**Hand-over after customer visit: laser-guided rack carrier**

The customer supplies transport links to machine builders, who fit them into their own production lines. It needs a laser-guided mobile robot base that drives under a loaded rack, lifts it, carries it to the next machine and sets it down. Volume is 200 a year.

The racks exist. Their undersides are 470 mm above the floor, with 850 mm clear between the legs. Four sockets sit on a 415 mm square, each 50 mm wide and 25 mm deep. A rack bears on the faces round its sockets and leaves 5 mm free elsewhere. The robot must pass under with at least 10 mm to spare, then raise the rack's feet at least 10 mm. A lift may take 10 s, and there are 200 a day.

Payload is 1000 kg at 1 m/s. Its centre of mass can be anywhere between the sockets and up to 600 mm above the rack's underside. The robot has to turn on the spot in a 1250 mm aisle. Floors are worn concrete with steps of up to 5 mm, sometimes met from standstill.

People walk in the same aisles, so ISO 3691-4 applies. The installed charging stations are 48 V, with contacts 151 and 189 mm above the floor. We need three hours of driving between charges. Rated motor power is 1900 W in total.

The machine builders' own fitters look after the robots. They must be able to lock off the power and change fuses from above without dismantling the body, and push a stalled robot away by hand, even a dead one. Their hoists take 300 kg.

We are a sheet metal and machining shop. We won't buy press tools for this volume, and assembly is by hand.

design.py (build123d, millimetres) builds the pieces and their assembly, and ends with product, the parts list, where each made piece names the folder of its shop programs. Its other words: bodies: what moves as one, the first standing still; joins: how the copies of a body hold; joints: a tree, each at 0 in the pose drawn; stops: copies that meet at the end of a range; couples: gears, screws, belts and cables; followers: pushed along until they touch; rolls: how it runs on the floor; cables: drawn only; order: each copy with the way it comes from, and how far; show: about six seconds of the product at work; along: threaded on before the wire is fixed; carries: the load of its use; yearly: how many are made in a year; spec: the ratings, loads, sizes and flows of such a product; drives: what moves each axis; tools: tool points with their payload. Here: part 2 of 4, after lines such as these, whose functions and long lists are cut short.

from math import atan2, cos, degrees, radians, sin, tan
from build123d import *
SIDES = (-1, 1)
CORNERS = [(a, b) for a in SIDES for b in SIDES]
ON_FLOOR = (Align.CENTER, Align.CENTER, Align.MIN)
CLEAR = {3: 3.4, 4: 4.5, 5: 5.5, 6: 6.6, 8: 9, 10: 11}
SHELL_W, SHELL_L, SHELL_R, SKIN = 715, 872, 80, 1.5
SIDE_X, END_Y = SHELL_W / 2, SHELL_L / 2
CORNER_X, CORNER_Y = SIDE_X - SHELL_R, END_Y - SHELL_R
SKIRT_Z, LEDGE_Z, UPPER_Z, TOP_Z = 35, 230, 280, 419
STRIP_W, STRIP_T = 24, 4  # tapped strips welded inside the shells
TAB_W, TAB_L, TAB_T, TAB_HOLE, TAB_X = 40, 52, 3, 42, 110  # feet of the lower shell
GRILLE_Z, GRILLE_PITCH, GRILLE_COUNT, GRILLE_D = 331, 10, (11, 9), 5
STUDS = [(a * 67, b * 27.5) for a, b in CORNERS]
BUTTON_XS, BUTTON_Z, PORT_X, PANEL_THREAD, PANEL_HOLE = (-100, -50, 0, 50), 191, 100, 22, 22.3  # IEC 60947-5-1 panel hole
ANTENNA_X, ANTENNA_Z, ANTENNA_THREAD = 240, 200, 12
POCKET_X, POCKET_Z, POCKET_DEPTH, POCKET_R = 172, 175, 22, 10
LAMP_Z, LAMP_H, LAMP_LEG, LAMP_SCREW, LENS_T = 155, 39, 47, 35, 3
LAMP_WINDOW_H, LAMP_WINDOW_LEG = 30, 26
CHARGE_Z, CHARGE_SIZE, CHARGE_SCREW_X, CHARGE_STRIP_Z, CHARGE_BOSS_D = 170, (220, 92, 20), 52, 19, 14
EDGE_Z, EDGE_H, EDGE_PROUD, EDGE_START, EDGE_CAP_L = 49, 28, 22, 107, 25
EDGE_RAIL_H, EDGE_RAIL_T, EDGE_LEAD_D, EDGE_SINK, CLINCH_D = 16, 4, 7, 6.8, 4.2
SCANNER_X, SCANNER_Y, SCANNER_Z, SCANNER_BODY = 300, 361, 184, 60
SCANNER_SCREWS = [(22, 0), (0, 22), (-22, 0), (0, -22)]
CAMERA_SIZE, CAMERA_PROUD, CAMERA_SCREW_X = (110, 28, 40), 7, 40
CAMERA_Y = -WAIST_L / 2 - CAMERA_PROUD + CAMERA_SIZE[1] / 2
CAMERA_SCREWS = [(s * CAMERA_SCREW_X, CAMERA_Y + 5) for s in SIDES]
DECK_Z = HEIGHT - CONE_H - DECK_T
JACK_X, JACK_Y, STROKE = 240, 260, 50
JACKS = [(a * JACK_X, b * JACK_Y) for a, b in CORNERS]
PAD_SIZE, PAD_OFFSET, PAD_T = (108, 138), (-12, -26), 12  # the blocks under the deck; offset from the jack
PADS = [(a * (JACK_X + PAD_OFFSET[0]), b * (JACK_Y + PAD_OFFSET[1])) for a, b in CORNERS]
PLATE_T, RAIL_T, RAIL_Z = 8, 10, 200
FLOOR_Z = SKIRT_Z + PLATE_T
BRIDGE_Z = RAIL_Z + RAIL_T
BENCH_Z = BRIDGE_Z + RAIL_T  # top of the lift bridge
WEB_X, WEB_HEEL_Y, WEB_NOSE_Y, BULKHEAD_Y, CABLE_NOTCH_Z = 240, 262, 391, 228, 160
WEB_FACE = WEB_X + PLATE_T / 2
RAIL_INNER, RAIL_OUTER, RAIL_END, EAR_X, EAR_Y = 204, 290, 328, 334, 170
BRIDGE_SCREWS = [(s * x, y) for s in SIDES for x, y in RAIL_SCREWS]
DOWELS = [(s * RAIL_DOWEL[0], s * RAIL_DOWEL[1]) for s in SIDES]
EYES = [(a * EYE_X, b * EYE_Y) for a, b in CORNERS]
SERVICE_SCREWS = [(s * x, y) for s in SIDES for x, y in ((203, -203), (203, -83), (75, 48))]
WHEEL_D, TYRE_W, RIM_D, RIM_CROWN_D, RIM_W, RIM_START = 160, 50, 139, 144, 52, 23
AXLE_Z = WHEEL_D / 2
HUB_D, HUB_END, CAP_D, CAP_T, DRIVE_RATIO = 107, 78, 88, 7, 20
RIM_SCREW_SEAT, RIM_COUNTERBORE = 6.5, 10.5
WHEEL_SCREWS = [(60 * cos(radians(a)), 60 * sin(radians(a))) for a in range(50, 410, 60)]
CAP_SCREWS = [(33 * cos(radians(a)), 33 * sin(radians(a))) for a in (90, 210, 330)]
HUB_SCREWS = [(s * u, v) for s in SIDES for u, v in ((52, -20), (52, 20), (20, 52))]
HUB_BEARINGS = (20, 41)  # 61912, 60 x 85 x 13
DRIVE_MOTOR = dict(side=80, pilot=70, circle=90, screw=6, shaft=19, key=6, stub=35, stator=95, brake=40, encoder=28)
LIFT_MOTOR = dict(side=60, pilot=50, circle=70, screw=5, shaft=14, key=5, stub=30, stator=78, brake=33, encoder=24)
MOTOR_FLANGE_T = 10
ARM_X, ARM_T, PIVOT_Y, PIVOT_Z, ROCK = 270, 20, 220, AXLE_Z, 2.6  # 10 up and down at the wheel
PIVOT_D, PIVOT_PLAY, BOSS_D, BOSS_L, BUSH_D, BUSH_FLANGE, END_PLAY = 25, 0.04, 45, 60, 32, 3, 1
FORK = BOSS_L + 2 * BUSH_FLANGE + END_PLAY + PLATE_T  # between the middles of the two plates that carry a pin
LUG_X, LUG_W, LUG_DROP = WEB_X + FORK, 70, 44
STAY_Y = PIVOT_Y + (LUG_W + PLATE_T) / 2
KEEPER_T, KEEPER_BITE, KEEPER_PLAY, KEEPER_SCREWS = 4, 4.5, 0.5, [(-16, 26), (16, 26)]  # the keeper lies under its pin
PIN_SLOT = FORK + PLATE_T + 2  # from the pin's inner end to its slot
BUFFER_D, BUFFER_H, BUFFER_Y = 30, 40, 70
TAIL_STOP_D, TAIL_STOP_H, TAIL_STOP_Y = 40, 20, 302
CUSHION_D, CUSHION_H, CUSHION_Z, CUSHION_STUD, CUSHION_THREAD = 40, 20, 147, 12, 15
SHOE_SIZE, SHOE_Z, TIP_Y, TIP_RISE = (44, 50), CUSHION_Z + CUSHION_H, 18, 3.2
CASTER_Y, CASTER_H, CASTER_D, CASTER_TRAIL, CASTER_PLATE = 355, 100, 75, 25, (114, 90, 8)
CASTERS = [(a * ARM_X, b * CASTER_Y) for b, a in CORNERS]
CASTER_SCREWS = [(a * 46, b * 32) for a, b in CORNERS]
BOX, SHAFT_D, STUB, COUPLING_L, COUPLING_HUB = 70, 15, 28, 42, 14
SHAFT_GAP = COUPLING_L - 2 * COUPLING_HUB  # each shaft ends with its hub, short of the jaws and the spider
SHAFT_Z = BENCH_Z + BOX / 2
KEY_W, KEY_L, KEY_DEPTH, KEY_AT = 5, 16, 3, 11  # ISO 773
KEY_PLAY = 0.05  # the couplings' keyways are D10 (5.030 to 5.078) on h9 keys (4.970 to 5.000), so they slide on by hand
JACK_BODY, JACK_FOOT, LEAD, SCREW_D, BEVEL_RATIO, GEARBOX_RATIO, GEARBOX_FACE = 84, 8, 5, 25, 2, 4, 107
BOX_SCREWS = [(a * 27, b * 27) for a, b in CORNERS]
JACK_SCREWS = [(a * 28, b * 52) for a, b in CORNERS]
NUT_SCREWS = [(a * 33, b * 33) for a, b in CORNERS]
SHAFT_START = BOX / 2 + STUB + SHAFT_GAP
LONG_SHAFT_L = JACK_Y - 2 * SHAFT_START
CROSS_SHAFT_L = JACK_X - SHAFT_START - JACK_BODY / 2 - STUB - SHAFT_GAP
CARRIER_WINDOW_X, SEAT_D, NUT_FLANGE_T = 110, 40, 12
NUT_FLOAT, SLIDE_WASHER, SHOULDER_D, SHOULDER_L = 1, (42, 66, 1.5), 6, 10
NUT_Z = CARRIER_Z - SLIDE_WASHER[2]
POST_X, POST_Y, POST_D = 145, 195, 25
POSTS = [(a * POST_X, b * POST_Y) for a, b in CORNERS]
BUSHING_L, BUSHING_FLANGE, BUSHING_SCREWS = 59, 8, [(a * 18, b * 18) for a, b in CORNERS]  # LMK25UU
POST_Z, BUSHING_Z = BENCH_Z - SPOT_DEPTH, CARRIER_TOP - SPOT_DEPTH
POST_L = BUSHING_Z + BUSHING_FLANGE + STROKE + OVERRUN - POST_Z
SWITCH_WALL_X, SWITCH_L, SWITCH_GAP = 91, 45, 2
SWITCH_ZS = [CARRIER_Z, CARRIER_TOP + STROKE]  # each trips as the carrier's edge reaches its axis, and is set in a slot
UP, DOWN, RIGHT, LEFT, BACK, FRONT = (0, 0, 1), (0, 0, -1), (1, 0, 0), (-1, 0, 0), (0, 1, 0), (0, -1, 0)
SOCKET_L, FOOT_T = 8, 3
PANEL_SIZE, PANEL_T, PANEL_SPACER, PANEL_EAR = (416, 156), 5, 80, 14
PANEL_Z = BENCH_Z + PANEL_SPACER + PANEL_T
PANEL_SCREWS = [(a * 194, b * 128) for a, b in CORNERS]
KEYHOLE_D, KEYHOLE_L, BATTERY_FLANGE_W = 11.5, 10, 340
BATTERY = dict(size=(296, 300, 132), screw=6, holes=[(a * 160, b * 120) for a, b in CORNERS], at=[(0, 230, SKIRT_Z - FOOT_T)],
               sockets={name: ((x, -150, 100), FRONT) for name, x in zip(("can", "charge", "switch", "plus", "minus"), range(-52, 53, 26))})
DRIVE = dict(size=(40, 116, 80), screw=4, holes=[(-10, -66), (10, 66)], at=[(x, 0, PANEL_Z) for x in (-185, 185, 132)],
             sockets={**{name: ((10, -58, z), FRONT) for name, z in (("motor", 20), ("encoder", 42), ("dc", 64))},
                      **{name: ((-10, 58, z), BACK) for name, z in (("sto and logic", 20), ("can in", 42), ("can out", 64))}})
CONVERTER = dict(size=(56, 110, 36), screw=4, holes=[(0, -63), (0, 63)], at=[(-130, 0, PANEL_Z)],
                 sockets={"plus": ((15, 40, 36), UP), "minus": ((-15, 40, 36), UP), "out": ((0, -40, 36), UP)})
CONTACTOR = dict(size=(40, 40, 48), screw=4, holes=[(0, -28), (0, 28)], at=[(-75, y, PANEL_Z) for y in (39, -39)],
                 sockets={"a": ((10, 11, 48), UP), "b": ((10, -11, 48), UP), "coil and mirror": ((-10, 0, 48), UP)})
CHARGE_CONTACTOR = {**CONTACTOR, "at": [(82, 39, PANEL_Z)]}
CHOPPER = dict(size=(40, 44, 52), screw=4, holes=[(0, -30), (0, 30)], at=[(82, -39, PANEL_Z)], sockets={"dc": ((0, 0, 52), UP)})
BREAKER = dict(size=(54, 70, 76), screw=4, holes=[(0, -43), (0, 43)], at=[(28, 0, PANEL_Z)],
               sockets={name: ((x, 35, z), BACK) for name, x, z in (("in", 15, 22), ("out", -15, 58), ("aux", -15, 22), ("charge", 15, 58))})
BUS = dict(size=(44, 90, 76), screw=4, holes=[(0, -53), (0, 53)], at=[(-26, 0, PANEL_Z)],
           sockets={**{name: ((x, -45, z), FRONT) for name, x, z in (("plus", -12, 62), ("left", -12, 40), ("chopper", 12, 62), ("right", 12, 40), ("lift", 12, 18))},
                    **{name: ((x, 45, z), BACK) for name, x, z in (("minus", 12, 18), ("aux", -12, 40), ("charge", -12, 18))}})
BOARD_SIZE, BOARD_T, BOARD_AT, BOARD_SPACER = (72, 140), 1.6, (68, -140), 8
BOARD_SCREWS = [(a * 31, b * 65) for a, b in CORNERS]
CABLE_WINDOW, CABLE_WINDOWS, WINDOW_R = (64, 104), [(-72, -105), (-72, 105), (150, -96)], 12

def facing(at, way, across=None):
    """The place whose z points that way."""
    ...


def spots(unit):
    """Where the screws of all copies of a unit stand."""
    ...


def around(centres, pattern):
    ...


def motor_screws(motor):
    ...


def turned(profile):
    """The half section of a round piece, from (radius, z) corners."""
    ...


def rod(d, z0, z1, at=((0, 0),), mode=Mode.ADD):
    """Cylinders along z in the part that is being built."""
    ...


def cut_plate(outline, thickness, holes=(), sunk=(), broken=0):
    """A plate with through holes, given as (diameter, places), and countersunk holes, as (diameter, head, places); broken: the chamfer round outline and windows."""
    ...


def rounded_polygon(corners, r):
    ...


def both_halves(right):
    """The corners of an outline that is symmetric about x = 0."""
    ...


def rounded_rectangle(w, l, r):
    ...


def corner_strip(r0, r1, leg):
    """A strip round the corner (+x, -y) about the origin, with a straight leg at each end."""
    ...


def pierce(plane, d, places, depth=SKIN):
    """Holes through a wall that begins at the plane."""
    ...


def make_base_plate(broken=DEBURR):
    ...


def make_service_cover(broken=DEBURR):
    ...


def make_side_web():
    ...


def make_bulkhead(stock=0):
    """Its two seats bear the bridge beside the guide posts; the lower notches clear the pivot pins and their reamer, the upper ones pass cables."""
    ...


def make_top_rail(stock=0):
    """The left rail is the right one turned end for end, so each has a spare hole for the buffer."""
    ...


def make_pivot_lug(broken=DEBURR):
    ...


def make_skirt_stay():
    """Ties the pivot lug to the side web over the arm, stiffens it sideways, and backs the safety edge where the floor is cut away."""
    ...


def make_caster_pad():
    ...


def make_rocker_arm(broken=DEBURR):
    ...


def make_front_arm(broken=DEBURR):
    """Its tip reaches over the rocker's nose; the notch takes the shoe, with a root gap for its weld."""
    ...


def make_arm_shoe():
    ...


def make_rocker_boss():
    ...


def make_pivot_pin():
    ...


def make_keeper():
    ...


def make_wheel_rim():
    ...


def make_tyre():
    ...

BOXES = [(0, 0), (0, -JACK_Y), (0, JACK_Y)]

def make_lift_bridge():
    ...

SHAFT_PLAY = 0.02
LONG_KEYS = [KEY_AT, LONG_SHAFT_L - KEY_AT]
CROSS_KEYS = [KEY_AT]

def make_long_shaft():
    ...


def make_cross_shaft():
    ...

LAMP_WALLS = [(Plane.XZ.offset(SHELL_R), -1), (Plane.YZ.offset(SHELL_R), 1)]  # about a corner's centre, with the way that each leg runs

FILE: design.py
PANEL_UNITS = (DRIVE, CONVERTER, CONTACTOR, CHARGE_CONTACTOR, CHOPPER, BREAKER, BUS)
PANEL_UNIT_SCREWS = [p for unit in PANEL_UNITS for p in spots(unit)]
PANEL_TAPS = [(4, PANEL_UNIT_SCREWS)]


def make_electrical_plate():
    (w, l), (x, y) = PANEL_SIZE, PANEL_SCREWS[-1]
    ear = [(w / 2, y + PANEL_EAR), (x - PANEL_EAR, y + PANEL_EAR), (x - PANEL_EAR, l / 2)]
    return cut_plate(rounded_polygon(both_halves([(u, -v) for u, v in ear[::-1]] + ear), 8), PANEL_T, [(CLEAR[6], PANEL_SCREWS), *PANEL_TAPS])


def make_distribution_board():
    return cut_plate(rounded_rectangle(*BOARD_SIZE, 3), BOARD_T, [(3.2, BOARD_SCREWS)])


# ---------------------------------------------------------------- Bought: standard parts

def hexagon(across, top):
    with BuildSketch(Plane.XY.offset(top)) as socket:
        RegularPolygon(across / 2, 6, major_radius=False)
    return socket.sketch


def screw(d, length, head, key, top, depth):
    tip = min(0.12 * d, 0.6)
    with BuildPart() as part:
        revolve(turned([(0, -length), (d / 2 - tip, -length), (d / 2, tip - length), *head, (0, top)]), Axis.Z)
        extrude(hexagon(key, top), amount=-depth, mode=Mode.SUBTRACT)
    return part.part


def cap_screw(d, length):
    """ISO 4762"""
    head, key = {3: (5.5, 2.5), 4: (7, 3), 5: (8.5, 4), 6: (10, 5), 8: (13, 6), 10: (16, 8)}[d]
    return screw(d, length, [(d / 2, 0), (head / 2, 0), (head / 2, 0.9 * d), (0.45 * head, d)], key, d, 0.55 * d)


def button_screw(d, length):
    """ISO 7380"""
    r, h = 0.95 * d, 0.55 * d
    return screw(d, length, [(d / 2, 0), (r, 0), (r, 0.15 * h), (0.9 * r, 0.4 * h), (0.68 * r, 0.76 * h), (0.41 * r, h)], 0.625 * d, h, 0.6 * h)


def sunk_screw(d, length):
    """ISO 10642"""
    return screw(d, length, [(d / 2, -0.62 * d), (1.12 * d, 0)], 0.625 * d, 0, 0.36 * d)


def make_shoulder_screw():
    """ISO 7379, with an M5 thread; origin under its shoulder."""
    top = SHOULDER_L + 4.5
    return screw(5, 9.5, [(2.5, 0), (SHOULDER_D / 2, 0), (SHOULDER_D / 2, SHOULDER_L), (5, SHOULDER_L), (5, top - 0.5), (4.5, top)], 3, top, 2.5)


def make_lifting_eye():
    """Collar and ring of DIN 580 M10."""
    with BuildPart() as eye:
        rod(10, -2 * RAIL_T, 0)
        rod(25, 0, 6)
        with Locations(facing((0, 0, 22.5), RIGHT)):
            Torus(17.5, 5)
    return eye.part


def washer(bore, outside, t):
    with BuildPart() as part:
        rod(outside, 0, t)
        Hole(bore / 2)
    return part.part


def nut(d, across, h):
    with BuildPart() as part:
        extrude(hexagon(across, 0), amount=h)
        Hole(d / 2)
    return part.part


def lock_nut(d, across, h, collar):
    """ISO 10511"""
    with BuildPart() as part:
        add(nut(d, across, h))
        rod(0.9 * across, h, h + collar)
        Hole(d / 2)
    return part.part


def make_clinch_nut():
    with BuildPart() as part:
        rod(6.3, 0, 1.5)
        rod(CLINCH_D, -0.9, 0)
        Hole(1.5)
    return part.part


def make_lead_grommet():
    r, bore, depth = EDGE_LEAD_D / 2 + 0.05, 2.03, SKIN + EDGE_RAIL_T
    with BuildPart() as grommet:
        revolve(turned([(bore, -depth), (r - 0.5, -depth), (r, 1 - depth), (r, 0), (5, 0), (5, 1.5), (bore, 1.5)]), Axis.Z)
    return grommet.part


def make_window_trim():
    def ring(grow):
        return rounded_rectangle(*[size + 2 * grow for size in CABLE_WINDOW], WINDOW_R + grow)

    with BuildPart() as trim:
        extrude(ring(4), amount=1.5)
        extrude(ring(0), amount=-RAIL_T - 1)
        extrude(ring(-1.5), amount=2 * RAIL_T, both=True, mode=Mode.SUBTRACT)
    return trim.part


SADDLE_W, SADDLE_H = 18, 22


def make_wire_saddle():
    """The cables run through it along x."""
    with BuildPart() as saddle:
        Box(SADDLE_W, SADDLE_W, 1.5, align=ON_FLOOR)
        with BuildSketch(Plane.YZ):
            with Locations((0, SADDLE_H / 2)):
                RectangleRounded(SADDLE_W, SADDLE_H, 1)
                RectangleRounded(SADDLE_W - 3, SADDLE_H - 3, 1, mode=Mode.SUBTRACT)
        extrude(amount=2.5, both=True)
    return saddle.part


def plain_pin(d, length):
    with BuildPart() as pin:
        rod(d, 0, length)
        chamfer(pin.edges().filter_by(GeomType.CIRCLE).sort_by(Axis.Z)[-1], d / 10)
    return pin.part


def spacer(d, across, h, stud, depth):
    """Hexagon spacer with a stud below and a tapped hole above."""
    with BuildPart() as part:
        extrude(hexagon(across, 0), amount=h)
        rod(d, -stud, 0)
        rod(d, h - depth, h, mode=Mode.SUBTRACT)
    return part.part


def ball_bearing(bore, outside, width):
    r0, r1 = bore / 2 + 0.03, outside / 2
    race = (r1 - r0) * 0.27
    with BuildPart() as bearing:
        with BuildSketch(Plane.XZ):
            with Locations((r0 + race / 2, width / 2), (r1 - race / 2, width / 2)):
                Rectangle(race, width)
            with Locations(((r0 + r1) / 2, width / 2)):
                Circle((r1 - r0) * 0.3)
        revolve(axis=Axis.Z)
    return bearing.part


def make_bush():
    """Its bore is E7 as sold, and drawn as it closes in the boss."""
    bore, tight = PIVOT_D / 2 + 0.01, BUSH_D / 2 + 0.015
    with BuildPart() as bush:
        revolve(turned([(bore, -20), (BUSH_D / 2 - 0.5, -20), (tight, -19), (tight, 0), (19.5, 0), (19.5, BUSH_FLANGE), (bore + 0.5, BUSH_FLANGE), (bore, BUSH_FLANGE - 0.5)]), Axis.Z)
    return bush.part


def buffer(d, h, stud=RAIL_T - 1):
    with BuildPart() as part:
        rod(d, -h, 0)
        rod(8, 0, stud)
    return part.part


def make_key():
    with BuildPart() as key:
        with BuildSketch():
            SlotOverall(KEY_L, KEY_W)
        extrude(amount=KEY_W)
    return key.part


def make_coupling():
    """Two clamping hubs; between them the jaws, and the spider with its small hole."""
    end, jaws, middle = COUPLING_L / 2, SHAFT_GAP / 2, (COUPLING_L - COUPLING_HUB) / 2
    half = [(5, jaws - 1), (SHAFT_D / 2, jaws - 1), (SHAFT_D / 2, end), (16, end), (16, jaws), (14, jaws)]
    with BuildPart() as coupling:
        revolve(turned(half + [(r, -z) for r, z in half[::-1]]), Axis.Z)
        with Locations(*[(0, 0, s * middle) for s in SIDES]):
            Box(KEY_W + KEY_PLAY, SHAFT_D / 2 + 2.3, COUPLING_HUB, align=(Align.CENTER, Align.MIN, Align.CENTER), mode=Mode.SUBTRACT)
        with Locations(*[(0, -12, s * middle) for s in SIDES]):
            Box(1.5, 12, COUPLING_HUB, mode=Mode.SUBTRACT)
        with Locations(*[facing((5, -11.5, s * middle), RIGHT) for s in SIDES]):
            Cylinder(3.5, 8, align=ON_FLOOR)
    return coupling.part


def make_guide_post():
    with BuildPart() as post:
        rod(POST_D - 0.01, 0, POST_L)
        chamfer(post.edges().filter_by(GeomType.CIRCLE), 1)
        rod(10, 0, 25, mode=Mode.SUBTRACT)
        rod(10, POST_L - 25, POST_L, mode=Mode.SUBTRACT)
    return post.part


def make_linear_bushing():
    with BuildPart() as bushing:
        extrude(rounded_rectangle(50, 50, 6), amount=BUSHING_FLANGE)
        rod(SEAT_D - 0.02, BUSHING_FLANGE - BUSHING_L, 0)
        chamfer(bushing.edges().sort_by(Axis.Z)[0], 1)
        Hole(POST_D / 2 + 0.02)
        with Locations(*BUSHING_SCREWS):
            Hole(CLEAR[5] / 2)
    return bushing.part


# ---------------------------------------------------------------- Bought: motors, gears and casters

def motor_case(motor, z0, z1, bore):
    """A length of the case, fluted at the corners for the flange's screws."""
    with BuildSketch(Plane.XY.offset(z0)) as section:
        Rectangle(motor["side"], motor["side"])
        with Locations(*[(a * motor["side"] / 2, b * motor["side"] / 2) for a, b in CORNERS]):
            RectangleRounded(motor["side"] * 0.4, motor["side"] * 0.4, 6, mode=Mode.SUBTRACT)
    with BuildPart() as case:
        extrude(section.sketch, amount=z1 - z0)
        rod(bore, z0 + 4, z1 - 4 * (z1 > -MOTOR_FLANGE_T - 1), mode=Mode.SUBTRACT)
    return case.part


def motor_sockets(motor):
    """The wheels' encoders have a second output, for the safety relay's speed monitor."""
    side, brake_z = motor["side"], -motor["stator"] - motor["brake"] / 2
    encoder_z = brake_z - (motor["brake"] + motor["encoder"]) / 2
    places = {"motor": (0, 15 - motor["stator"]), "brake": (side / 5, brake_z), "encoder": (-side / 8, encoder_z), **({"speed": (side / 5, encoder_z)} if motor is DRIVE_MOTOR else {})}
    return {name: ((x, side / 2, z), BACK) for name, (x, z) in places.items()}


def socket_bodies(sockets, d=14):
    with Locations(*[facing(at, way) for at, way in sockets]):
        Cylinder(d / 2, SOCKET_L, align=ON_FLOOR)


def motor_stator(motor):
    with BuildPart() as stator:
        add(motor_case(motor, -motor["stator"], -MOTOR_FLANGE_T, motor["side"] * 0.55 + 1))
        extrude(rounded_rectangle(motor["side"], motor["side"], 5), amount=-MOTOR_FLANGE_T)
        rod(motor["pilot"] - 0.03, 0, 3)
        Hole(motor["shaft"] / 2 + 0.03)
        rod(CLEAR[motor["screw"]], -MOTOR_FLANGE_T, 0, motor_screws(motor), Mode.SUBTRACT)
        socket_bodies([motor_sockets(motor)["motor"]], 18)
    return stator.part


def motor_brake(motor):
    z = -motor["stator"]
    with BuildPart() as brake:
        add(motor_case(motor, z - motor["brake"], z, motor["side"] * 0.7))
        rod(motor["side"] * 0.7, z - motor["brake"] + 4, z - 14)  # coil and armature
        Hole(motor["shaft"] / 2 + 0.5)
        socket_bodies([motor_sockets(motor)["brake"]], 10)
    return brake.part


def motor_encoder(motor):
    z = -motor["stator"] - motor["brake"]
    with BuildPart() as encoder:
        add(motor_case(motor, z - motor["encoder"], z, motor["side"] * 0.6))
        socket_bodies([socket for name, socket in motor_sockets(motor).items() if name in ("encoder", "speed")])
    return encoder.part


def motor_rotor(motor):
    z, rear = -motor["stator"], -motor["stator"] - motor["brake"]
    with BuildPart() as rotor:
        rod(motor["shaft"], rear - 10, motor["stub"])
        rod(motor["side"] * 0.55, z + 4.5, -MOTOR_FLANGE_T - 4.5)  # magnets
        rod(motor["side"] * 0.62, z - 13.5, z - 9)  # brake disc
        rod(motor["side"] * 0.5, rear - 10, rear - 8)  # code disc
        with Locations((0, motor["shaft"] / 2, motor["stub"] - 12)):
            Box(motor["key"], 4, 20)
    return rotor.part


SET_SCREW_L, SUN_SCREW_Z, INPUT_SCREW_Z = 5, 5, GEARBOX_FACE - 20  # M4, opposite the key of each gear's input


def set_screw_place(motor, z):
    """The top of the screw whose tip bears on the motor's shaft."""
    return facing((0, -motor["shaft"] / 2 - SET_SCREW_L, z), FRONT)


def radial_hole(d, z, way):
    with Locations(facing((0, 0, z), way)):
        Cylinder(d / 2, 100, align=ON_FLOOR, mode=Mode.SUBTRACT)


def make_set_screw():
    return screw(4, SET_SCREW_L, [(2, 0)], 2, 0, 2)


def keyed_bore(motor, z0, z1):
    rod(motor["shaft"] + 0.02, z0, z1, mode=Mode.SUBTRACT)
    with Locations((0, motor["shaft"] / 2, z0)):
        Box(motor["key"], 4.4, z1 - z0, align=ON_FLOOR, mode=Mode.SUBTRACT)


# the hub's disconnect: with the cap off, the sun is drawn out of its spline by an M6 screw, and the wheel rolls free of motor and brake
SPLINE, SPLINE_Z = 14, (19, 31)


def make_hub_spindle():
    planets = [(23 * cos(radians(a)), 23 * sin(radians(a))) for a in (90, 210, 330)]
    spigot = DRIVE_MOTOR["pilot"] / 2 - 0.015
    with BuildPart() as spindle:
        revolve(turned([(16.03, -8), (spigot - 0.5, -8), (spigot, -7.5), (spigot, 0), (65, 0), (65, 10), (30, 10), (30, 57), (9, 57), (9, SPLINE_Z[1] + 0.5), (16.03, SPLINE_Z[1] + 0.5)]), Axis.Z)
        rod(10, 57, 59, planets)
        rod(28, 59, 70, planets)
        rod(8, 0, 10, HUB_SCREWS, Mode.SUBTRACT)
        radial_hole(5, SUN_SCREW_Z, FRONT)
    return spindle.part


def make_hub_ring():
    r = HUB_D / 2 - 0.02
    with BuildPart() as ring:
        revolve(turned([(42.5, 11), (67, 11), (67, RIM_START), (r, RIM_START), (r, HUB_END - 1), (r - 1, HUB_END), (9.5, HUB_END), (9.5, 71), (37.5, 71), (37.5, 54), (42.5, 54)]), Axis.Z)
        rod(6, 11, RIM_START, WHEEL_SCREWS, Mode.SUBTRACT)
        rod(5, 71, HUB_END, CAP_SCREWS, Mode.SUBTRACT)
    return ring.part


def make_hub_input():
    with BuildPart() as sleeve:
        rod(32, -10, SPLINE_Z[1])
        keyed_bore(DRIVE_MOTOR, -10, DRIVE_MOTOR["stub"] - ARM_T + 1)
        extrude(hexagon(SPLINE + 0.05, SPLINE_Z[0] - 0.5), amount=20, mode=Mode.SUBTRACT)
        radial_hole(4, SUN_SCREW_Z, FRONT)
    return sleeve.part


def make_hub_sun():
    with BuildPart() as sun:
        extrude(hexagon(SPLINE, SPLINE_Z[0]), amount=SPLINE_Z[1] - SPLINE_Z[0])
        rod(17, SPLINE_Z[1], HUB_END - 1)
        rod(6, HUB_END - 13, HUB_END, mode=Mode.SUBTRACT)
    return sun.part


def make_hub_seal():
    with BuildPart() as seal:
        revolve(turned([(42.5, 12), (42.5, 19), (40, 19), (40, 14), (33, 14), (31, 18), (29.7, 17), (31.5, 12)]), Axis.Z)
    return seal.part


CAP_SEAT = 1.8


def make_hub_cap():
    with BuildPart() as cap:
        rod(CAP_D, 0, CAP_T)
        chamfer(cap.edges().filter_by(GeomType.CIRCLE).sort_by(Axis.Z)[-1], 1.5)
        with Locations(*[(x, y, CAP_T) for x, y in CAP_SCREWS]):
            CounterBoreHole(CLEAR[5] / 2, 5, CAP_T - CAP_SEAT)
        with Locations(*[(-x, -y, CAP_T) for x, y in CAP_SCREWS]):
            Hole(2, 5)
    return cap.part


def keyed_stub(start, end):
    """A gear shaft along z with its key toward +y."""
    rod(SHAFT_D - SHAFT_PLAY, start, end)
    with Locations((0, SHAFT_D / 2, end - KEY_AT)):
        Box(KEY_W, 2 * (KEY_W - KEY_DEPTH), KEY_L)


PINION = [(0, 12), (5.4, 12), (9.4, 20), (0, 20)]
CROWN = [(0, 6), (12, 6), (20, 10), (20, 14), (0, 14)]


def pinion_shaft(wall):
    with BuildPart() as pinion:
        revolve(turned(PINION), Axis.Z)
        keyed_stub(20, wall + STUB)
    return pinion.part


def make_crown_shaft():
    with BuildPart() as crown:
        revolve(turned(CROWN), Axis.Z)
        rod(22, 14, 21.9)
        keyed_stub(14, BOX / 2 + STUB)
    return crown.part

def make_splitter_case():
    """Input toward +x, outputs along y; origin where the axes cross."""
    with BuildPart() as case:
        extrude(rounded_rectangle(BOX, BOX, 4), amount=BOX / 2, both=True)
        with Locations(facing((0, 0, 0), BACK)):
            Cylinder(23, 44, mode=Mode.SUBTRACT)
            Hole(SHAFT_D / 2 + 0.02)
        with Locations(facing((0, 0, 0), RIGHT)):
            Cylinder(SHAFT_D / 2 + 0.02, BOX, align=ON_FLOOR, mode=Mode.SUBTRACT)
        with Locations(*BOX_SCREWS):
            Hole(CLEAR[6] / 2)
    return case.part


def make_gearbox_case():
    side, face = LIFT_MOTOR["side"], GEARBOX_FACE
    with BuildPart() as nose:
        rod(side, BOX / 2, face - 12)
        extrude(rounded_rectangle(side, side, 5).moved(Pos(0, 0, face)), amount=-12)
        rod(SHAFT_D + 0.04, BOX / 2, face, mode=Mode.SUBTRACT)
        rod(26.06, face - 36.5, face, mode=Mode.SUBTRACT)
        rod(LIFT_MOTOR["pilot"], face - 3.5, face, mode=Mode.SUBTRACT)
        rod(LIFT_MOTOR["screw"], face - 12, face, motor_screws(LIFT_MOTOR), Mode.SUBTRACT)
        radial_hole(5, INPUT_SCREW_Z, RIGHT)
    with BuildPart() as case:
        add(make_splitter_case())
        with Locations(facing((0, 0, 0), RIGHT)):
            add(nose.part)
    return case.part


def make_gearbox_input():
    with BuildPart() as shaft:
        revolve(turned(PINION), Axis.Z)
        rod(SHAFT_D - SHAFT_PLAY, 20, GEARBOX_FACE - 36)
        rod(26, GEARBOX_FACE - 36, GEARBOX_FACE - 4)
        keyed_bore(LIFT_MOTOR, GEARBOX_FACE - LIFT_MOTOR["stub"] - 1, GEARBOX_FACE)
        radial_hole(4, INPUT_SCREW_Z, FRONT)
    return shaft.part


JACK_BEARINGS = (4, 52)  # 7204, 20 x 47 x 14


def make_jack_case():
    """Input toward -x; origin on the bridge."""
    with BuildPart() as case:
        extrude(rounded_rectangle(JACK_BODY, JACK_BODY, 12), amount=BOX)
        extrude(rounded_rectangle(JACK_BODY - 6, 124, 11), amount=JACK_FOOT)
        rod(47, JACK_BEARINGS[0], JACK_BEARINGS[1] + 14, mode=Mode.SUBTRACT)
        rod(SCREW_D + 0.06, BOX / 2, BOX, mode=Mode.SUBTRACT)
        with Locations(facing((0, 0, BOX / 2), LEFT)):
            Cylinder(SHAFT_D / 2 + 0.02, BOX, align=ON_FLOOR, mode=Mode.SUBTRACT)
        with Locations(*JACK_SCREWS):
            Hole(CLEAR[8] / 2)
    return case.part


def make_jack_screw():
    with BuildPart() as spindle:
        rod(20, JACK_BEARINGS[0] + 0.5, JACK_BEARINGS[1] + 14)
        revolve(turned([(r, BOX / 2 - z) for r, z in CROWN]), Axis.Z)
        rod(24, JACK_BEARINGS[0] + 14, BOX / 2 - 14)
        rod(24, JACK_BEARINGS[1] - 1.2, JACK_BEARINGS[1])  # retaining ring
        rod(SCREW_D, JACK_BEARINGS[1] + 14, 184)
    return spindle.part


def make_jack_nut():
    """Its grease nipple points toward +y, to the near end of the robot."""
    r = SEAT_D / 2
    with BuildPart() as nipple:
        extrude(hexagon(7, 0), amount=3)
        revolve(turned([(0, 3), (2.8, 3), (2.2, 6), (3.25, 8), (2, 10.5), (0, 10.5)]), Axis.Z)
    with BuildPart() as ball_nut:
        extrude(rounded_rectangle(JACK_BODY, JACK_BODY, 9), amount=-NUT_FLANGE_T)
        revolve(turned([(0, 0), (r, 0), (r, 37), (r - 2, 39), (0, 39)]), Axis.Z)
        Hole(SCREW_D / 2 + 0.03)
        with Locations(*NUT_SCREWS):
            Hole(2.5)
        with Locations(facing((0, JACK_BODY / 2, -NUT_FLANGE_T / 2), BACK)):
            add(nipple.part)
    return ball_nut.part


def make_caster_plate():
    w, l, t = CASTER_PLATE
    with BuildPart() as plate:
        extrude(rounded_rectangle(w, l, 8).moved(Pos(0, 0, CASTER_H)), amount=-t)
        revolve(turned([(0, 78.5), (17, 78.5), (17, 81.5), (12, 81.5), (12, 86), (35, 86), (35, CASTER_H - t), (0, CASTER_H - t)]), Axis.Z)
        with Locations(*CASTER_SCREWS):
            Hole(CLEAR[10] / 2)
    return plate.part


def make_caster_fork():
    with BuildPart() as fork:
        revolve(turned([(0, 76.5), (38, 76.5), (38, 86), (12.03, 86), (12.03, 81.55), (17.1, 81.55), (17.1, 78.3), (0, 78.3)]), Axis.Z)
        with BuildSketch(Plane.YZ):
            Polygon((-30, 77), (CASTER_TRAIL - 11, CASTER_D / 2 - 10), (CASTER_TRAIL + 15, CASTER_D / 2), (36, 77), align=None)
            with Locations((CASTER_TRAIL, CASTER_D / 2)):
                Circle(16)
                Circle(8.53, mode=Mode.SUBTRACT)
        extrude(amount=6.8, both=True)
    return fork.part


def make_caster_wheels():
    half = [(8.5, 7), (CASTER_D / 2 - 2, 7), (CASTER_D / 2, 9), (CASTER_D / 2, 35), (CASTER_D / 2 - 2, 37), (28, 37), (26, 34), (0, 34)]
    with BuildPart() as wheels:
        revolve(turned([(r, -z) for r, z in half[::-1]] + half), Axis.Z)
    return wheels.part


# ---------------------------------------------------------------- Bought: electrics and fittings

def cased_unit(unit, fins=0):
    """A case on a foot plate, with its sockets; fins are cut in its two long sides."""
    w, l, h = unit["size"]
    ear = 1.5 * unit["screw"]
    foot = [max(size, 2 * max(p[k] for p in unit["holes"]) + 2 * min(ear, 6)) for k, size in enumerate((w, l))]
    with BuildPart() as case:
        extrude(rounded_rectangle(w, l, 4), amount=h)
        extrude(rounded_rectangle(*foot, 4), amount=FOOT_T)
        if fins:
            with Locations(*[(s * w / 2, 0, h / 2 + FOOT_T) for s in SIDES]), GridLocations(0, 8, 1, fins):
                Box(6, 4, h, mode=Mode.SUBTRACT)
        with Locations(*unit["holes"]):
            Hole(CLEAR[unit["screw"]] / 2)
        socket_bodies(unit["sockets"].values(), 13)
    return case.part


def make_battery():
    w, l, h = BATTERY["size"]
    with BuildPart() as pack:
        extrude(rounded_rectangle(w, l, 4), amount=h)
        with BuildSketch():
            RectangleRounded(BATTERY_FLANGE_W, l, 4)
            with Locations(*BATTERY["holes"]):
                with Locations((0, KEYHOLE_L / 2)):
                    SlotCenterToCenter(KEYHOLE_L, CLEAR[6], rotation=90, mode=Mode.SUBTRACT)
                with Locations((0, KEYHOLE_L)):
                    Circle(KEYHOLE_D / 2, mode=Mode.SUBTRACT)
        extrude(amount=FOOT_T)
        with BuildSketch():
            with Locations(*[(0, s * (l / 2 - 30)) for s in SIDES]):
                SlotOverall(110, 28)  # grips
        extrude(amount=18, mode=Mode.SUBTRACT)
        socket_bodies(BATTERY["sockets"].values(), 13)
    return pack.part


def with_levers(unit, levers):
    """A unit with its handle or fuse carriers on top, each (x, y, w, l)."""
    with BuildPart() as case:
        add(cased_unit(unit))
        for x, y, w, l in levers:
            with Locations((x, y, unit["size"][2])):
                Box(w, l, 10, align=ON_FLOOR)
    return case.part


def make_breaker():
    return with_levers(BREAKER, [(-4, 0, 34, 10), *[(x, -22, 10, 18) for x in (-18, -4, 10)]])


def make_distribution_block():
    return with_levers(BUS, [(2, y, 28, 12) for y in (-18, 0, 18)])


SCANNER_SOCKETS = {"lan": ((-7, 0, 0), DOWN), "safety": ((7, 0, 0), DOWN)}


def make_scanner():
    top = UPPER_Z - SCANNER_Z - 2
    with BuildPart() as scanner:
        with BuildSketch():
            RectangleRounded(SCANNER_BODY, SCANNER_BODY, 6, rotation=45)
        extrude(amount=45)
        revolve(turned([(0, 45), (27, 45), (27, 49), (25, 50), (23.5, top - 13), (25, top - 12), (25, top - 1), (24, top), (0, top)]), Axis.Z)
        rod(4, 0, 9, SCANNER_SCREWS, Mode.SUBTRACT)
        socket_bodies(SCANNER_SOCKETS.values(), 11)
    return scanner.part


CAMERA_SOCKET = ((-42, CAMERA_SIZE[1] / 2, 22), BACK)


def make_camera():
    w, l, h = CAMERA_SIZE
    with BuildPart() as camera:
        extrude(rounded_rectangle(w, l, 7), amount=h)
        with Locations(*[facing((x, -l / 2, 15), FRONT) for x in (-32, -8, 10, 32)]):
            Hole(4.5, 1)
        rod(4, 0, 9, [(x, y - CAMERA_Y) for x, y in CAMERA_SCREWS], Mode.SUBTRACT)
        socket_bodies([CAMERA_SOCKET], 10)
    return camera.part


SPEAKER_SOCKET = ((0, 0, 42), UP)


def make_speaker():
    with BuildPart() as speaker:
        extrude(rounded_rectangle(112, 94, 6), amount=42)
        extrude(rounded_rectangle(150, 72, 6), amount=FOOT_T)
        revolve(turned([(0, 0), (43, 0), (14, 16), (0, 12)]), Axis.Z, mode=Mode.SUBTRACT)
        with Locations(*STUDS):
            Hole(CLEAR[4] / 2)
        socket_bodies([SPEAKER_SOCKET], 10)
    return speaker.part


BARREL_L, FITTING_L, ANTENNA_L = 14, 34, 18


def panel_fitting(head):
    """A part for a 22 mm panel hole: head is its outline above the panel."""
    r = PANEL_THREAD / 2
    with BuildPart() as fitting:
        revolve(turned([(0, -FITTING_L), (r - 2, -FITTING_L), (r - 2, -BARREL_L), (r, -BARREL_L), (r, 0), *head]), Axis.Z)
    return fitting.part


def make_button_body():
    return panel_fitting([(12.5, 0), (12.5, 1), (11, 2.5), (8.5, 2.5), (8.5, -2), (0, -2)])


def make_button_cap():
    with BuildPart() as cap:
        revolve(turned([(0, -2), (8.5, -2), (8.5, 2), (6.5, 2), (6.5, 1.5), (6, 1.5), (6, 2.3), (0, 2.6)]), Axis.Z)
    return cap.part


def make_stop_button():
    return panel_fitting([(14.5, 0), (14.5, 8), (11, 9), (11, 15), (20, 16), (20, 24), (18.5, 26.5), (10, 28), (0, 28.5)])


def make_network_port():
    with BuildPart() as port:
        add(panel_fitting([(14.5, 0), (14.5, 3), (16, 3), (16, 8), (14.5, 9.5), (0, 9.5)]))
        with BuildSketch(Plane.XY.offset(3)):
            with Locations((0, 2)):
                SlotOverall(42, 9, rotation=90)  # hinge and lip of the cap
        extrude(amount=5)
    return port.part


def make_charge_socket():
    with BuildPart() as socket:
        add(panel_fitting([(19, 0), (19, 4), (15, 4), (15, 9), (18, 9), (18, 20), (16, 22), (6, 22), (6, 24), (0, 24)]))
        with Locations((0, 0, 9)), PolarLocations(18, 6, 30):
            Cylinder(2.5, 10, align=ON_FLOOR)
        with Locations((0, 21, 0)):
            Box(16, 8, 13, align=ON_FLOOR)  # hinge of the spring cap
        with Locations(facing((0, 21, 13), RIGHT)):
            Cylinder(4.5, 20)
    return socket.part


def make_antenna():
    with BuildPart() as antenna:
        revolve(turned([(0, 0), (25, 0), (24.5, 14), (0, 15.5)]), Axis.Z)
        fillet(antenna.edges().filter_by(GeomType.CIRCLE).sort_by(Axis.Z)[-1], 5)
        rod(ANTENNA_THREAD, -ANTENNA_L, 0)
    return antenna.part


LAMP_INNER, LAMP_BED = SHELL_R - SKIN - 10, SHELL_R - SKIN - 4
LAMP_SOCKET = ((-15, -LAMP_INNER, 0), BACK)


def make_lamp_body():
    with BuildPart() as body:
        extrude(corner_strip(LAMP_INNER, SHELL_R - SKIN, LAMP_SCREW + 7), amount=LAMP_WINDOW_H / 2 + 3, both=True)
        extrude(corner_strip(LAMP_BED, SHELL_R, LAMP_WINDOW_LEG), amount=LAMP_WINDOW_H / 2, both=True, mode=Mode.SUBTRACT)
        for wall, way in LAMP_WALLS:
            pierce(wall, 4, [(way * LAMP_SCREW, 0)], 14)
        socket_bodies([LAMP_SOCKET], 8)
    return body.part


def make_lamp_leds():
    bend = [facing((LAMP_BED * sin(radians(a)), -LAMP_BED * cos(radians(a)), 0), (sin(radians(a)), -cos(radians(a)), 0), UP) for a in (7.5 * k for k in range(13))]
    legs = [facing((-u, -LAMP_BED, 0), FRONT) for u in (10, 20)] + [facing((LAMP_BED, u, 0), RIGHT) for u in (10, 20)]
    with BuildPart() as leds:
        extrude(corner_strip(LAMP_BED, LAMP_BED + 0.8, LAMP_WINDOW_LEG - 1), amount=1.5, both=True)
        with Locations(*bend, *legs), Locations((0, 0, 0.2)):
            Cylinder(2.6, 5, align=ON_FLOOR)
    return leds.part


CHARGE_STRIP, CHARGE_STUD_L, CHARGE_BOSS_L, CHARGE_RIM, CHARGE_FACE = (124, 20, 5), 26, 8, 8, (132, 64)
# on each stud: a back nut that only holds the strip, then lug and spring washer, clamped metal to metal by a second nut, under a boot
BACK_NUT_H, LUG_T, SPRING_WASHER_T, TERMINAL_NUT_H, TERMINAL_LUG_L = 4, 2, 2, 6.8, 28
TERMINAL_Z = CHARGE_BOSS_L + BACK_NUT_H
TERMINAL_NUT_Z = TERMINAL_Z + LUG_T + SPRING_WASHER_T


def make_charge_block():
    w, h, t = CHARGE_SIZE
    with BuildPart() as block:
        extrude(rounded_rectangle(w, h, 2), amount=CHARGE_RIM)
        with BuildSketch(Plane.XY.offset(CHARGE_RIM)):
            RectangleRounded(w, h, 2)
        with BuildSketch(Plane.XY.offset(t)):
            RectangleRounded(*CHARGE_FACE, 2)
        loft(ruled=True)
        strips = [(0, s * CHARGE_STRIP_Z) for s in SIDES]
        with Locations(*[(x, y, t + 0.5 - CHARGE_STRIP[2]) for x, y in strips]):
            Box(*CHARGE_STRIP, align=ON_FLOOR, mode=Mode.SUBTRACT)
        with BuildSketch(Plane.XY.offset(t)):
            SlotCenterToCenter(2 * CHARGE_SCREW_X, 8)  # creepage groove between the poles
        extrude(amount=-3, mode=Mode.SUBTRACT)
        rod(CHARGE_BOSS_D, -CHARGE_BOSS_L, 0, strips)
        with Locations(*strips):
            Hole(4)
        with Locations(*[(s * CHARGE_SCREW_X, 0, t) for s in SIDES]):
            CounterBoreHole(CLEAR[6] / 2, 5.5, 9)
    return block.part


def make_charge_strip():
    top = CHARGE_SIZE[2] + 0.5
    with BuildPart() as strip:
        with Locations((0, 0, top - CHARGE_STRIP[2])):
            Box(*CHARGE_STRIP, align=ON_FLOOR)
        rod(8, -CHARGE_STUD_L, top - 1)
    return strip.part


TERMINAL_BARREL = ((TERMINAL_LUG_L, 0, 4), RIGHT)


def make_terminal_lug():
    with BuildPart() as lug:
        with BuildSketch():
            Circle(8)
            Rectangle(TERMINAL_LUG_L - 8, 8, align=(Align.MIN, Align.CENTER))
            Circle(4.2, mode=Mode.SUBTRACT)
        extrude(amount=LUG_T)
        with Locations(facing(TERMINAL_BARREL[0], LEFT)):
            Cylinder(4.2, 12, align=ON_FLOOR)
    return lug.part


def make_terminal_boot():
    """Origin under the outer nut, on which it is pushed; it reaches down over lug, back nut and boss."""
    rim, roof, middle = 2 * SKIN - TERMINAL_NUT_Z, CHARGE_STUD_L - TERMINAL_NUT_Z + 1, (TERMINAL_LUG_L - 6) / 2

    def hood(w):
        with BuildSketch(Plane.XY.offset(rim)) as outline:
            with Locations((middle, 0)):
                SlotCenterToCenter(2 * middle, w)
        return outline.sketch

    with BuildPart() as boot:
        extrude(hood(24), amount=roof + 2 - rim)
        extrude(hood(20), amount=roof - rim, mode=Mode.SUBTRACT)
        rod(21, 1, roof)
        extrude(hexagon(12.8, 0), amount=roof, mode=Mode.SUBTRACT)
        with Locations((TERMINAL_LUG_L + 4, 0, rim)):
            Box(12, 8, 4 - rim, align=ON_FLOOR, mode=Mode.SUBTRACT)
    return boot.part


def edge_section(h, nose):
    """x outward from the shell, y up."""
    with BuildSketch() as section:
        Rectangle(EDGE_PROUD, h, align=(Align.MIN, Align.CENTER))
        fillet(section.vertices().group_by(Axis.X)[-1], nose)
    return section.sketch


EDGE_CHAMBER = ((EDGE_PROUD + EDGE_RAIL_T) / 2 + 0.5, 10, 18)


def make_safety_edge():
    with BuildSketch(Plane(origin=(SIDE_X, -EDGE_START, EDGE_Z), x_dir=RIGHT, z_dir=FRONT)) as section:
        add(edge_section(EDGE_H, 5))
        Rectangle(2 * EDGE_RAIL_T, EDGE_RAIL_H + 0.2, mode=Mode.SUBTRACT)
        with Locations(*[(x, s * EDGE_H / 2) for x in (8, 14) for s in SIDES]):
            Circle(1, mode=Mode.SUBTRACT)
        with Locations((EDGE_CHAMBER[0], 0)):
            RectangleRounded(*EDGE_CHAMBER[1:], 4, mode=Mode.SUBTRACT)
    with BuildLine(Plane.XY.offset(EDGE_Z)) as path:
        FilletPolyline((SIDE_X, -EDGE_START), (SIDE_X, -END_Y), (-SIDE_X, -END_Y), (-SIDE_X, -EDGE_START), radius=SHELL_R)
    with BuildPart() as edge:
        sweep(section.sketch, path.line)
    return edge.part


def make_edge_cap():
    with BuildPart() as cap:
        extrude(edge_section(EDGE_H + 3, 5), amount=EDGE_CAP_L)
        fillet(cap.faces().sort_by(Axis.Z)[-1].edges(), 2.5)
        with BuildSketch():
            with Locations((EDGE_CHAMBER[0], 0)):
                RectangleRounded(*EDGE_CHAMBER[1:], 4)
        extrude(amount=-12)
    return cap.part


def make_lift_switch():
    return plain_pin(12, SWITCH_L)


# ---------------------------------------------------------------- Places (left before right, front before rear)

HALF_TURN = Rot(0, 0, 180)
ENDS = [Location(), HALF_TURN]


def at_height(places, z):
    return [Pos(x, y, z) for x, y in places]


def from_below(places, z):
    return [facing((x, y, z), DOWN) for x, y in places]


def on_each(frames, places, z=0, turn=Location()):
    return [frame * Pos(x, y, z) * turn for frame in frames for x, y in places]


def upright(x, t, y=0, z=0):
    """A plate that stands along the robot, centred on x."""
    return Pos(x - t / 2, y, z) * Location(Plane.YZ)


def crosswise(y, t):
    """A plate that stands across the robot, centred on y."""
    return facing((0, y + t / 2, 0), FRONT)


def flipped(a, b, x, y, z, t):
    """A plate drawn for the corner (+x, +y), turned or laid over for the corner (a, b)."""
    return facing((a * x, b * y, z if a == b else z + t), UP if a == b else DOWN, (a, 0, 0))


def strips(half_w, half_l, z):
    """Places against the two side walls, then against the two end walls."""
    return [Pos(s * (half_w - SKIN), 0, z) * Rot(0, 0, s * 90) for s in SIDES], [end * Pos(0, SKIN - half_l, z) for end in ENDS]


def on_front(x, z, depth=0):
    return facing((x, depth - END_Y, z), FRONT)


OVER = Rot(180, 0, 0)
AXLES = [facing((s * (ARM_X + ARM_T / 2), 0, AXLE_Z), (s, 0, 0), (0, s, 0)) for s in SIDES]
DRIVE_MOTORS = [axle * Pos(0, 0, -ARM_T) for axle in AXLES]
PIVOT_CORNERS = [(a, b) for b in (1, -1) for a in SIDES]  # the rockers', then the front arms'
PIVOTS = [facing((a * (WEB_X + FORK / 2), b * PIVOT_Y, PIVOT_Z), (a, 0, 0), (0, -a, 0)) for a, b in PIVOT_CORNERS]
GUARDS = [Pos(x, y, DECK_Z - PAD_T / 2) * Rot(0, 0, s * 90) for s in SIDES for x, y in PADS]
TIPS = [(s * ARM_X, 0) for s in SIDES]
LUG_FACE = (FORK + PLATE_T) / 2
CASTER_PLACES = at_height(CASTERS, 0)
LONG_AXES = [facing((0, 0, SHAFT_Z), (0, b, 0), (-b, 0, 0)) for b in SIDES]
CROSS_AXES = [facing((0, b * JACK_Y, SHAFT_Z), (a, 0, 0), (0, a, 0)) for a, b in CORNERS]
SHAFT_RUNS = [(axis, LONG_SHAFT_L, LONG_KEYS) for axis in LONG_AXES] + [(axis, CROSS_SHAFT_L, CROSS_KEYS) for axis in CROSS_AXES]
BACKWARD = Rot(0, 180, 0)
JACK_PLACES = [Pos(x, y, BENCH_Z) * Rot(0, 0, 180 * (x < 0)) for x, y in JACKS]
LIFT_INPUT = facing((0, 0, SHAFT_Z), RIGHT, DOWN) * Rot(0, 0, 180)
LIFT_MOTOR_PLACE = LIFT_INPUT * Pos(0, 0, GEARBOX_FACE) * BACKWARD
SWITCHES = [facing((CARRIER_WINDOW_X - SWITCH_GAP - SWITCH_L, POST_Y, z), RIGHT) for z in SWITCH_ZS]
SCANNERS = [end * Pos(SCANNER_X, -SCANNER_Y, SCANNER_Z) for end in ENDS]
SCANNER_BRACKETS = [end * facing((WEB_FACE, -SCANNER_Y, SCANNER_Z), FRONT) for end in ENDS]
LAMPS = [Pos(a * CORNER_X, b * CORNER_Y, LAMP_Z) * Rot(0, 0, turn) for (a, b), turn in zip(CORNERS, (270, 180, 0, 90))]
BUTTONS = [on_front(x, BUTTON_Z) for x in BUTTON_XS]
POCKETS = [on_front(s * POCKET_X, POCKET_Z, SKIN + POCKET_DEPTH) for s in SIDES]
PORT = on_front(PORT_X, BUTTON_Z)
ANTENNAS = [on_front(s * ANTENNA_X, ANTENNA_Z) for s in SIDES]
CHARGER = HALF_TURN * on_front(0, CHARGE_Z)
CHARGE_STRIPS = on_each([CHARGER], [(0, s * CHARGE_STRIP_Z) for s in SIDES])
TERMINALS = [strip * OVER * Rot(0, 0, turn) for strip, turn in zip(CHARGE_STRIPS, (0, 180))]
CAMERA = Pos(0, CAMERA_Y, LEDGE_Z)
SPEAKER = on_front(0, GRILLE_Z, SKIN) * OVER
BOARD = Pos(*BOARD_AT, BENCH_Z + BOARD_SPACER)
RIM_STRIPS = [strips(SIDE_X, END_Y, z - SKIN - STRIP_T) for z in (LEDGE_Z, TOP_Z)]
TABS = [Pos(a * (SIDE_X - SKIN), b * EAR_Y, BRIDGE_Z) * Rot(0, 0, a * 90) for a, b in CORNERS] + [end * Pos(s * TAB_X, SKIN - END_Y, FLOOR_Z) for end in ENDS for s in SIDES]
# wire saddles, by the copy that they stick to: place, way out of its face, way of the cables
SADDLES = {
    "Base plate-1": [((-159, 390, FLOOR_Z), UP, BACK), ((-26, -55, FLOOR_Z), UP, BACK), ((0, -385, FLOOR_Z), UP, BACK), ((0, -270, FLOOR_Z), UP, RIGHT),
                     ((0, 400, FLOOR_Z), UP, BACK), ((145, -270, FLOOR_Z), UP, RIGHT)],
    "Lift bridge-1": [((-190, -116, BRIDGE_Z), DOWN, RIGHT), ((-120, 135, BRIDGE_Z), DOWN, RIGHT), ((-15, -245, BRIDGE_Z), DOWN, RIGHT), ((-10, 17, BRIDGE_Z), DOWN, RIGHT),
                      ((-5, -210, BRIDGE_Z), DOWN, RIGHT), ((35, -79, BRIDGE_Z), DOWN, RIGHT), ((40, -244, BRIDGE_Z), DOWN, RIGHT), ((50, -205, BRIDGE_Z), DOWN, BACK),
                      ((102, -135, BRIDGE_Z), DOWN, BACK), ((130, -160, BRIDGE_Z), DOWN, BACK), ((-70, -200, BENCH_Z), UP, BACK), ((-40, -210, BENCH_Z), UP, BACK),
                      ((-15, -310, BENCH_Z), UP, RIGHT)],
    "Electrical plate-1": [((-71, -55, PANEL_Z - PANEL_T), DOWN, BACK), ((-70, 35, PANEL_Z - PANEL_T), DOWN, BACK), ((0, 68, PANEL_Z - PANEL_T), DOWN, RIGHT), ((40, 60, PANEL_Z - PANEL_T), DOWN, BACK),
                           ((80, 30, PANEL_Z - PANEL_T), DOWN, BACK), ((95, 65, PANEL_Z - PANEL_T), DOWN, BACK), ((110, -65, PANEL_Z - PANEL_T), DOWN, RIGHT), ((120, 35, PANEL_Z - PANEL_T), DOWN, BACK),
                           ((170, -25, PANEL_Z - PANEL_T), DOWN, BACK), ((198, -85, PANEL_Z - PANEL_T), DOWN, BACK), ((0, -68, PANEL_Z - PANEL_T), DOWN, RIGHT)],
    "Lower shell rear-1": [((40, END_Y - SKIN, 125), FRONT, RIGHT)],
    "Side web-1": [((PLATE_T - WEB_FACE, -330, 158), RIGHT, BACK), ((PLATE_T - WEB_FACE, -132, 180), RIGHT, UP), ((PLATE_T - WEB_FACE, 5, 155), RIGHT, BACK), ((PLATE_T - WEB_FACE, 200, 158), RIGHT, BACK),
                   ((PLATE_T - WEB_FACE, 255, 172), RIGHT, BACK), ((PLATE_T - WEB_FACE, 330, 158), RIGHT, BACK)],
    "Side web-2": [((WEB_FACE - PLATE_T, -290, 164), LEFT, BACK), ((WEB_FACE - PLATE_T, -75, 170), LEFT, BACK), ((WEB_FACE - PLATE_T, 205, 158), LEFT, BACK)],
}

if __name__ == "__main__":
    base_plate, side_web, bulkhead, top_rail, pivot_lug, caster_pad = make_base_plate(), make_side_web(), make_bulkhead(), make_top_rail(), make_pivot_lug(), make_caster_pad()
    crown_shaft, button_cap, panel_nut = make_crown_shaft(), make_button_cap(), nut(PANEL_THREAD, 26, 4)

    def put(piece, places):
        return [piece.moved(place) for place in places]

    def put_unit(unit, fins=0):
        return put(cased_unit(unit, fins), [Pos(at) for at in unit["at"]])

    assembly = Compound(children=[
        Pos(0, 0, SKIRT_Z) * base_plate,  # Base plate-1
        *put(side_web, [upright(s * WEB_X, PLATE_T) for s in SIDES]),  # Side web
        *put(bulkhead, [crosswise(s * BULKHEAD_Y, PLATE_T) for s in SIDES]),  # Bulkhead
        *put(top_rail, [end * Pos(0, 0, RAIL_Z) for end in ENDS[::-1]]),  # Top rail
        *put(pivot_lug, [upright(a * LUG_X, PLATE_T, b * PIVOT_Y, PIVOT_Z) for a, b in PIVOT_CORNERS]),  # Pivot lug
        *put(make_skirt_stay(), [facing((0, b * STAY_Y + a * PLATE_T / 2, 0), (0, -a, 0), (a, 0, 0)) for a, b in PIVOT_CORNERS]),  # Skirt stay
        *put(caster_pad, at_height(CASTERS, CASTER_H)),  # Caster pad
        *put(buffer(BUFFER_D, BUFFER_H), at_height([(s * ARM_X, BUFFER_Y) for s in SIDES], RAIL_Z)),  # Buffer
        *put(buffer(TAIL_STOP_D, TAIL_STOP_H), at_height([(a * ARM_X, b * TAIL_STOP_Y) for a, b in PIVOT_CORNERS], RAIL_Z)),  # Tail stop
        *put(buffer(CUSHION_D, CUSHION_H, CUSHION_STUD), from_below(TIPS, CUSHION_Z)),  # Cushion
        *put(make_caster_plate(), CASTER_PLACES),  # Caster plate
        *put(make_caster_fork(), CASTER_PLACES),  # Caster fork
        *put(make_caster_wheels(), [facing((x, y + CASTER_TRAIL, CASTER_D / 2), RIGHT) for x, y in CASTERS]),  # Caster wheels
        *put(cap_screw(10, 20), from_below(around(CASTERS, CASTER_SCREWS), CASTER_H - CASTER_PLATE[2])),  # Caster screw
        *put(make_rocker_arm(), [upright(s * ARM_X, ARM_T) for s in SIDES]),  # Rocker arm
        *put(make_front_arm(), [HALF_TURN * upright(-s * ARM_X, ARM_T) for s in SIDES]),  # Front arm
        *put(make_arm_shoe(), at_height(TIPS, SHOE_Z)),  # Arm shoe
        *put(make_rocker_boss(), on_each(PIVOTS, [(0, 0)], -BOSS_L / 2)),  # Rocker boss
        *put(make_bush(), [pivot * turn * Pos(0, 0, BOSS_L / 2) for pivot in PIVOTS for turn in (OVER, Location())]),  # Bush
        *put(make_pivot_pin(), on_each(PIVOTS, [(0, 0)], LUG_FACE - PIN_SLOT)),  # Pivot pin
        *put(make_keeper(), on_each(PIVOTS, [(0, 0)], LUG_FACE)),  # Keeper
        *put(cap_screw(6, 12), on_each(PIVOTS, KEEPER_SCREWS, LUG_FACE + KEEPER_T)),  # Keeper screw
        *put(make_hub_spindle(), AXLES),  # Hub spindle
        *put(make_hub_ring(), AXLES),  # Hub ring
        *put(make_hub_input(), AXLES),  # Hub input
        *put(make_hub_sun(), AXLES),  # Hub sun
        *put(make_hub_seal(), AXLES),  # Hub seal
        *put(ball_bearing(60, 85, 13), [axle * Pos(0, 0, z) for axle in AXLES for z in HUB_BEARINGS]),  # Hub bearing
        *put(make_hub_cap(), on_each(AXLES, [(0, 0)], HUB_END)),  # Hub cap
        *put(cap_screw(5, 8), on_each(AXLES, CAP_SCREWS, HUB_END + CAP_SEAT)),  # Cap screw
        *put(cap_screw(8, 30), on_each(AXLES, HUB_SCREWS, -ARM_T, OVER)),  # Hub screw
        *put(motor_stator(DRIVE_MOTOR), DRIVE_MOTORS),  # Drive stator
        *put(motor_rotor(DRIVE_MOTOR), DRIVE_MOTORS),  # Drive rotor
        *put(motor_brake(DRIVE_MOTOR), DRIVE_MOTORS),  # Drive brake
        *put(motor_encoder(DRIVE_MOTOR), DRIVE_MOTORS),  # Drive encoder
        *put(cap_screw(6, 20), on_each(DRIVE_MOTORS, motor_screws(DRIVE_MOTOR), -MOTOR_FLANGE_T, OVER)),  # Drive motor screw
        *put(make_wheel_rim(), on_each(AXLES, [(0, 0)], RIM_START)),  # Wheel rim
        *put(make_tyre(), on_each(AXLES, [(0, 0)], RIM_START)),  # Tyre

        *put(cap_screw(6, 55), on_each(AXLES, WHEEL_SCREWS, RIM_START + RIM_W - RIM_SCREW_SEAT)),  # Wheel screw
        Pos(BATTERY["at"][0]) * make_battery(),  # Battery-1
        *put(button_screw(6, 10), from_below(spots(BATTERY), SKIRT_Z - FOOT_T)),  # Battery screw
        Pos(0, 0, SKIRT_Z - SKIN) * make_service_cover(),  # Service cover-1
        *put(button_screw(4, 8), from_below(SERVICE_SCREWS, SKIRT_Z - SKIN)),  # Service screw
        *put(spacer(6, 10, PANEL_SPACER, 9, 12), at_height(PANEL_SCREWS, BENCH_Z)),  # Plate spacer
        Pos(0, 0, PANEL_Z - PANEL_T) * make_electrical_plate(),  # Electrical plate-1
        *put(button_screw(6, 12), at_height(PANEL_SCREWS, PANEL_Z)),  # Plate screw
        *put_unit(DRIVE, 13),  # Servo drive
        *put_unit(CONVERTER, 12),  # Converter
        *put_unit(CONTACTOR),  # Contactor
        *put_unit(CHARGE_CONTACTOR),  # Charge contactor
        *put_unit(CHOPPER, 4),  # Braking chopper
        Pos(BREAKER["at"][0]) * make_breaker(),  # Breaker-1
        Pos(BUS["at"][0]) * make_distribution_block(),  # Distribution block-1
        *put(cap_screw(4, 8), at_height(PANEL_UNIT_SCREWS, PANEL_Z + FOOT_T)),  # Unit screw
        *put(plain_pin(8, 20), at_height(DOWELS, RAIL_Z)),  # Dowel
        Pos(0, 0, BRIDGE_Z) * make_lift_bridge(),  # Lift bridge-1
        *put(make_window_trim(), at_height(CABLE_WINDOWS, BENCH_Z)),  # Window trim
        *put(make_wire_saddle(), [facing(*place) for places in SADDLES.values() for place in places]),  # Wire saddle
        *put(cap_screw(10, 20), at_height(BRIDGE_SCREWS, BENCH_Z)),  # Bridge screw
        *put(make_lifting_eye(), at_height(EYES, BENCH_Z)),  # Lifting eye
        Pos(0, 0, SHAFT_Z) * make_gearbox_case(),  # Gearbox case-1
        LIFT_INPUT * make_gearbox_input(),  # Gearbox input-1
        *put(crown_shaft, LONG_AXES),  # Gearbox output
        LIFT_MOTOR_PLACE * motor_stator(LIFT_MOTOR),  # Lift stator-1
        LIFT_MOTOR_PLACE * motor_rotor(LIFT_MOTOR),  # Lift rotor-1
        LIFT_MOTOR_PLACE * motor_brake(LIFT_MOTOR),  # Lift brake-1
        LIFT_MOTOR_PLACE * motor_encoder(LIFT_MOTOR),  # Lift encoder-1
        *put(cap_screw(5, 20), on_each([LIFT_MOTOR_PLACE], motor_screws(LIFT_MOTOR), -MOTOR_FLANGE_T, OVER)),  # Lift motor screw
        *put(make_set_screw(), [axle * set_screw_place(DRIVE_MOTOR, SUN_SCREW_Z) for axle in AXLES] + [LIFT_INPUT * set_screw_place(LIFT_MOTOR, INPUT_SCREW_Z)]),  # Input screw
        *put(make_splitter_case(), [Pos(0, b * JACK_Y, SHAFT_Z) * Rot(0, 0, -b * 90) for b in SIDES]),  # Splitter case
        *put(pinion_shaft(BOX / 2), on_each(LONG_AXES, [(0, 0)], JACK_Y, BACKWARD)),  # Splitter input
        *put(crown_shaft, CROSS_AXES),  # Splitter output
        *put(cap_screw(6, 80), at_height(around(BOXES, BOX_SCREWS), BENCH_Z + BOX)),  # Gearbox screw
        *put(make_long_shaft(), on_each(LONG_AXES, [(0, 0)], SHAFT_START)),  # Long shaft
        *put(make_cross_shaft(), on_each(CROSS_AXES, [(0, 0)], SHAFT_START)),  # Cross shaft
        *put(make_key(), [axis * facing((0, SHAFT_D / 2 - KEY_DEPTH, SHAFT_START + z), BACK, UP) for axis, _, keys in SHAFT_RUNS for z in keys]),  # Key
        *put(make_coupling(), [axis * Pos(0, 0, SHAFT_START + z) for axis, l, _ in SHAFT_RUNS for z in (-SHAFT_GAP / 2, l + SHAFT_GAP / 2)]),  # Coupling
        *put(make_jack_case(), JACK_PLACES),  # Jack case
        *put(pinion_shaft(JACK_BODY / 2), on_each(CROSS_AXES, [(0, 0)], JACK_X, BACKWARD)),  # Jack input
        *put(make_jack_screw(), JACK_PLACES),  # Jack spindle
        *put(ball_bearing(20, 47, 14), [jack * Pos(0, 0, z) for jack in JACK_PLACES for z in JACK_BEARINGS]),  # Jack bearing
        *put(make_jack_nut(), [Pos(x, y, NUT_Z) * ENDS[y < 0] for x, y in JACKS]),  # Jack nut
        *put(washer(*SLIDE_WASHER), at_height(JACKS, NUT_Z)),  # Slide washer
        *put(cap_screw(8, 16), at_height(around(JACKS, JACK_SCREWS), BENCH_Z + JACK_FOOT)),  # Jack screw
        *put(make_guide_post(), at_height(POSTS, POST_Z)),  # Guide post
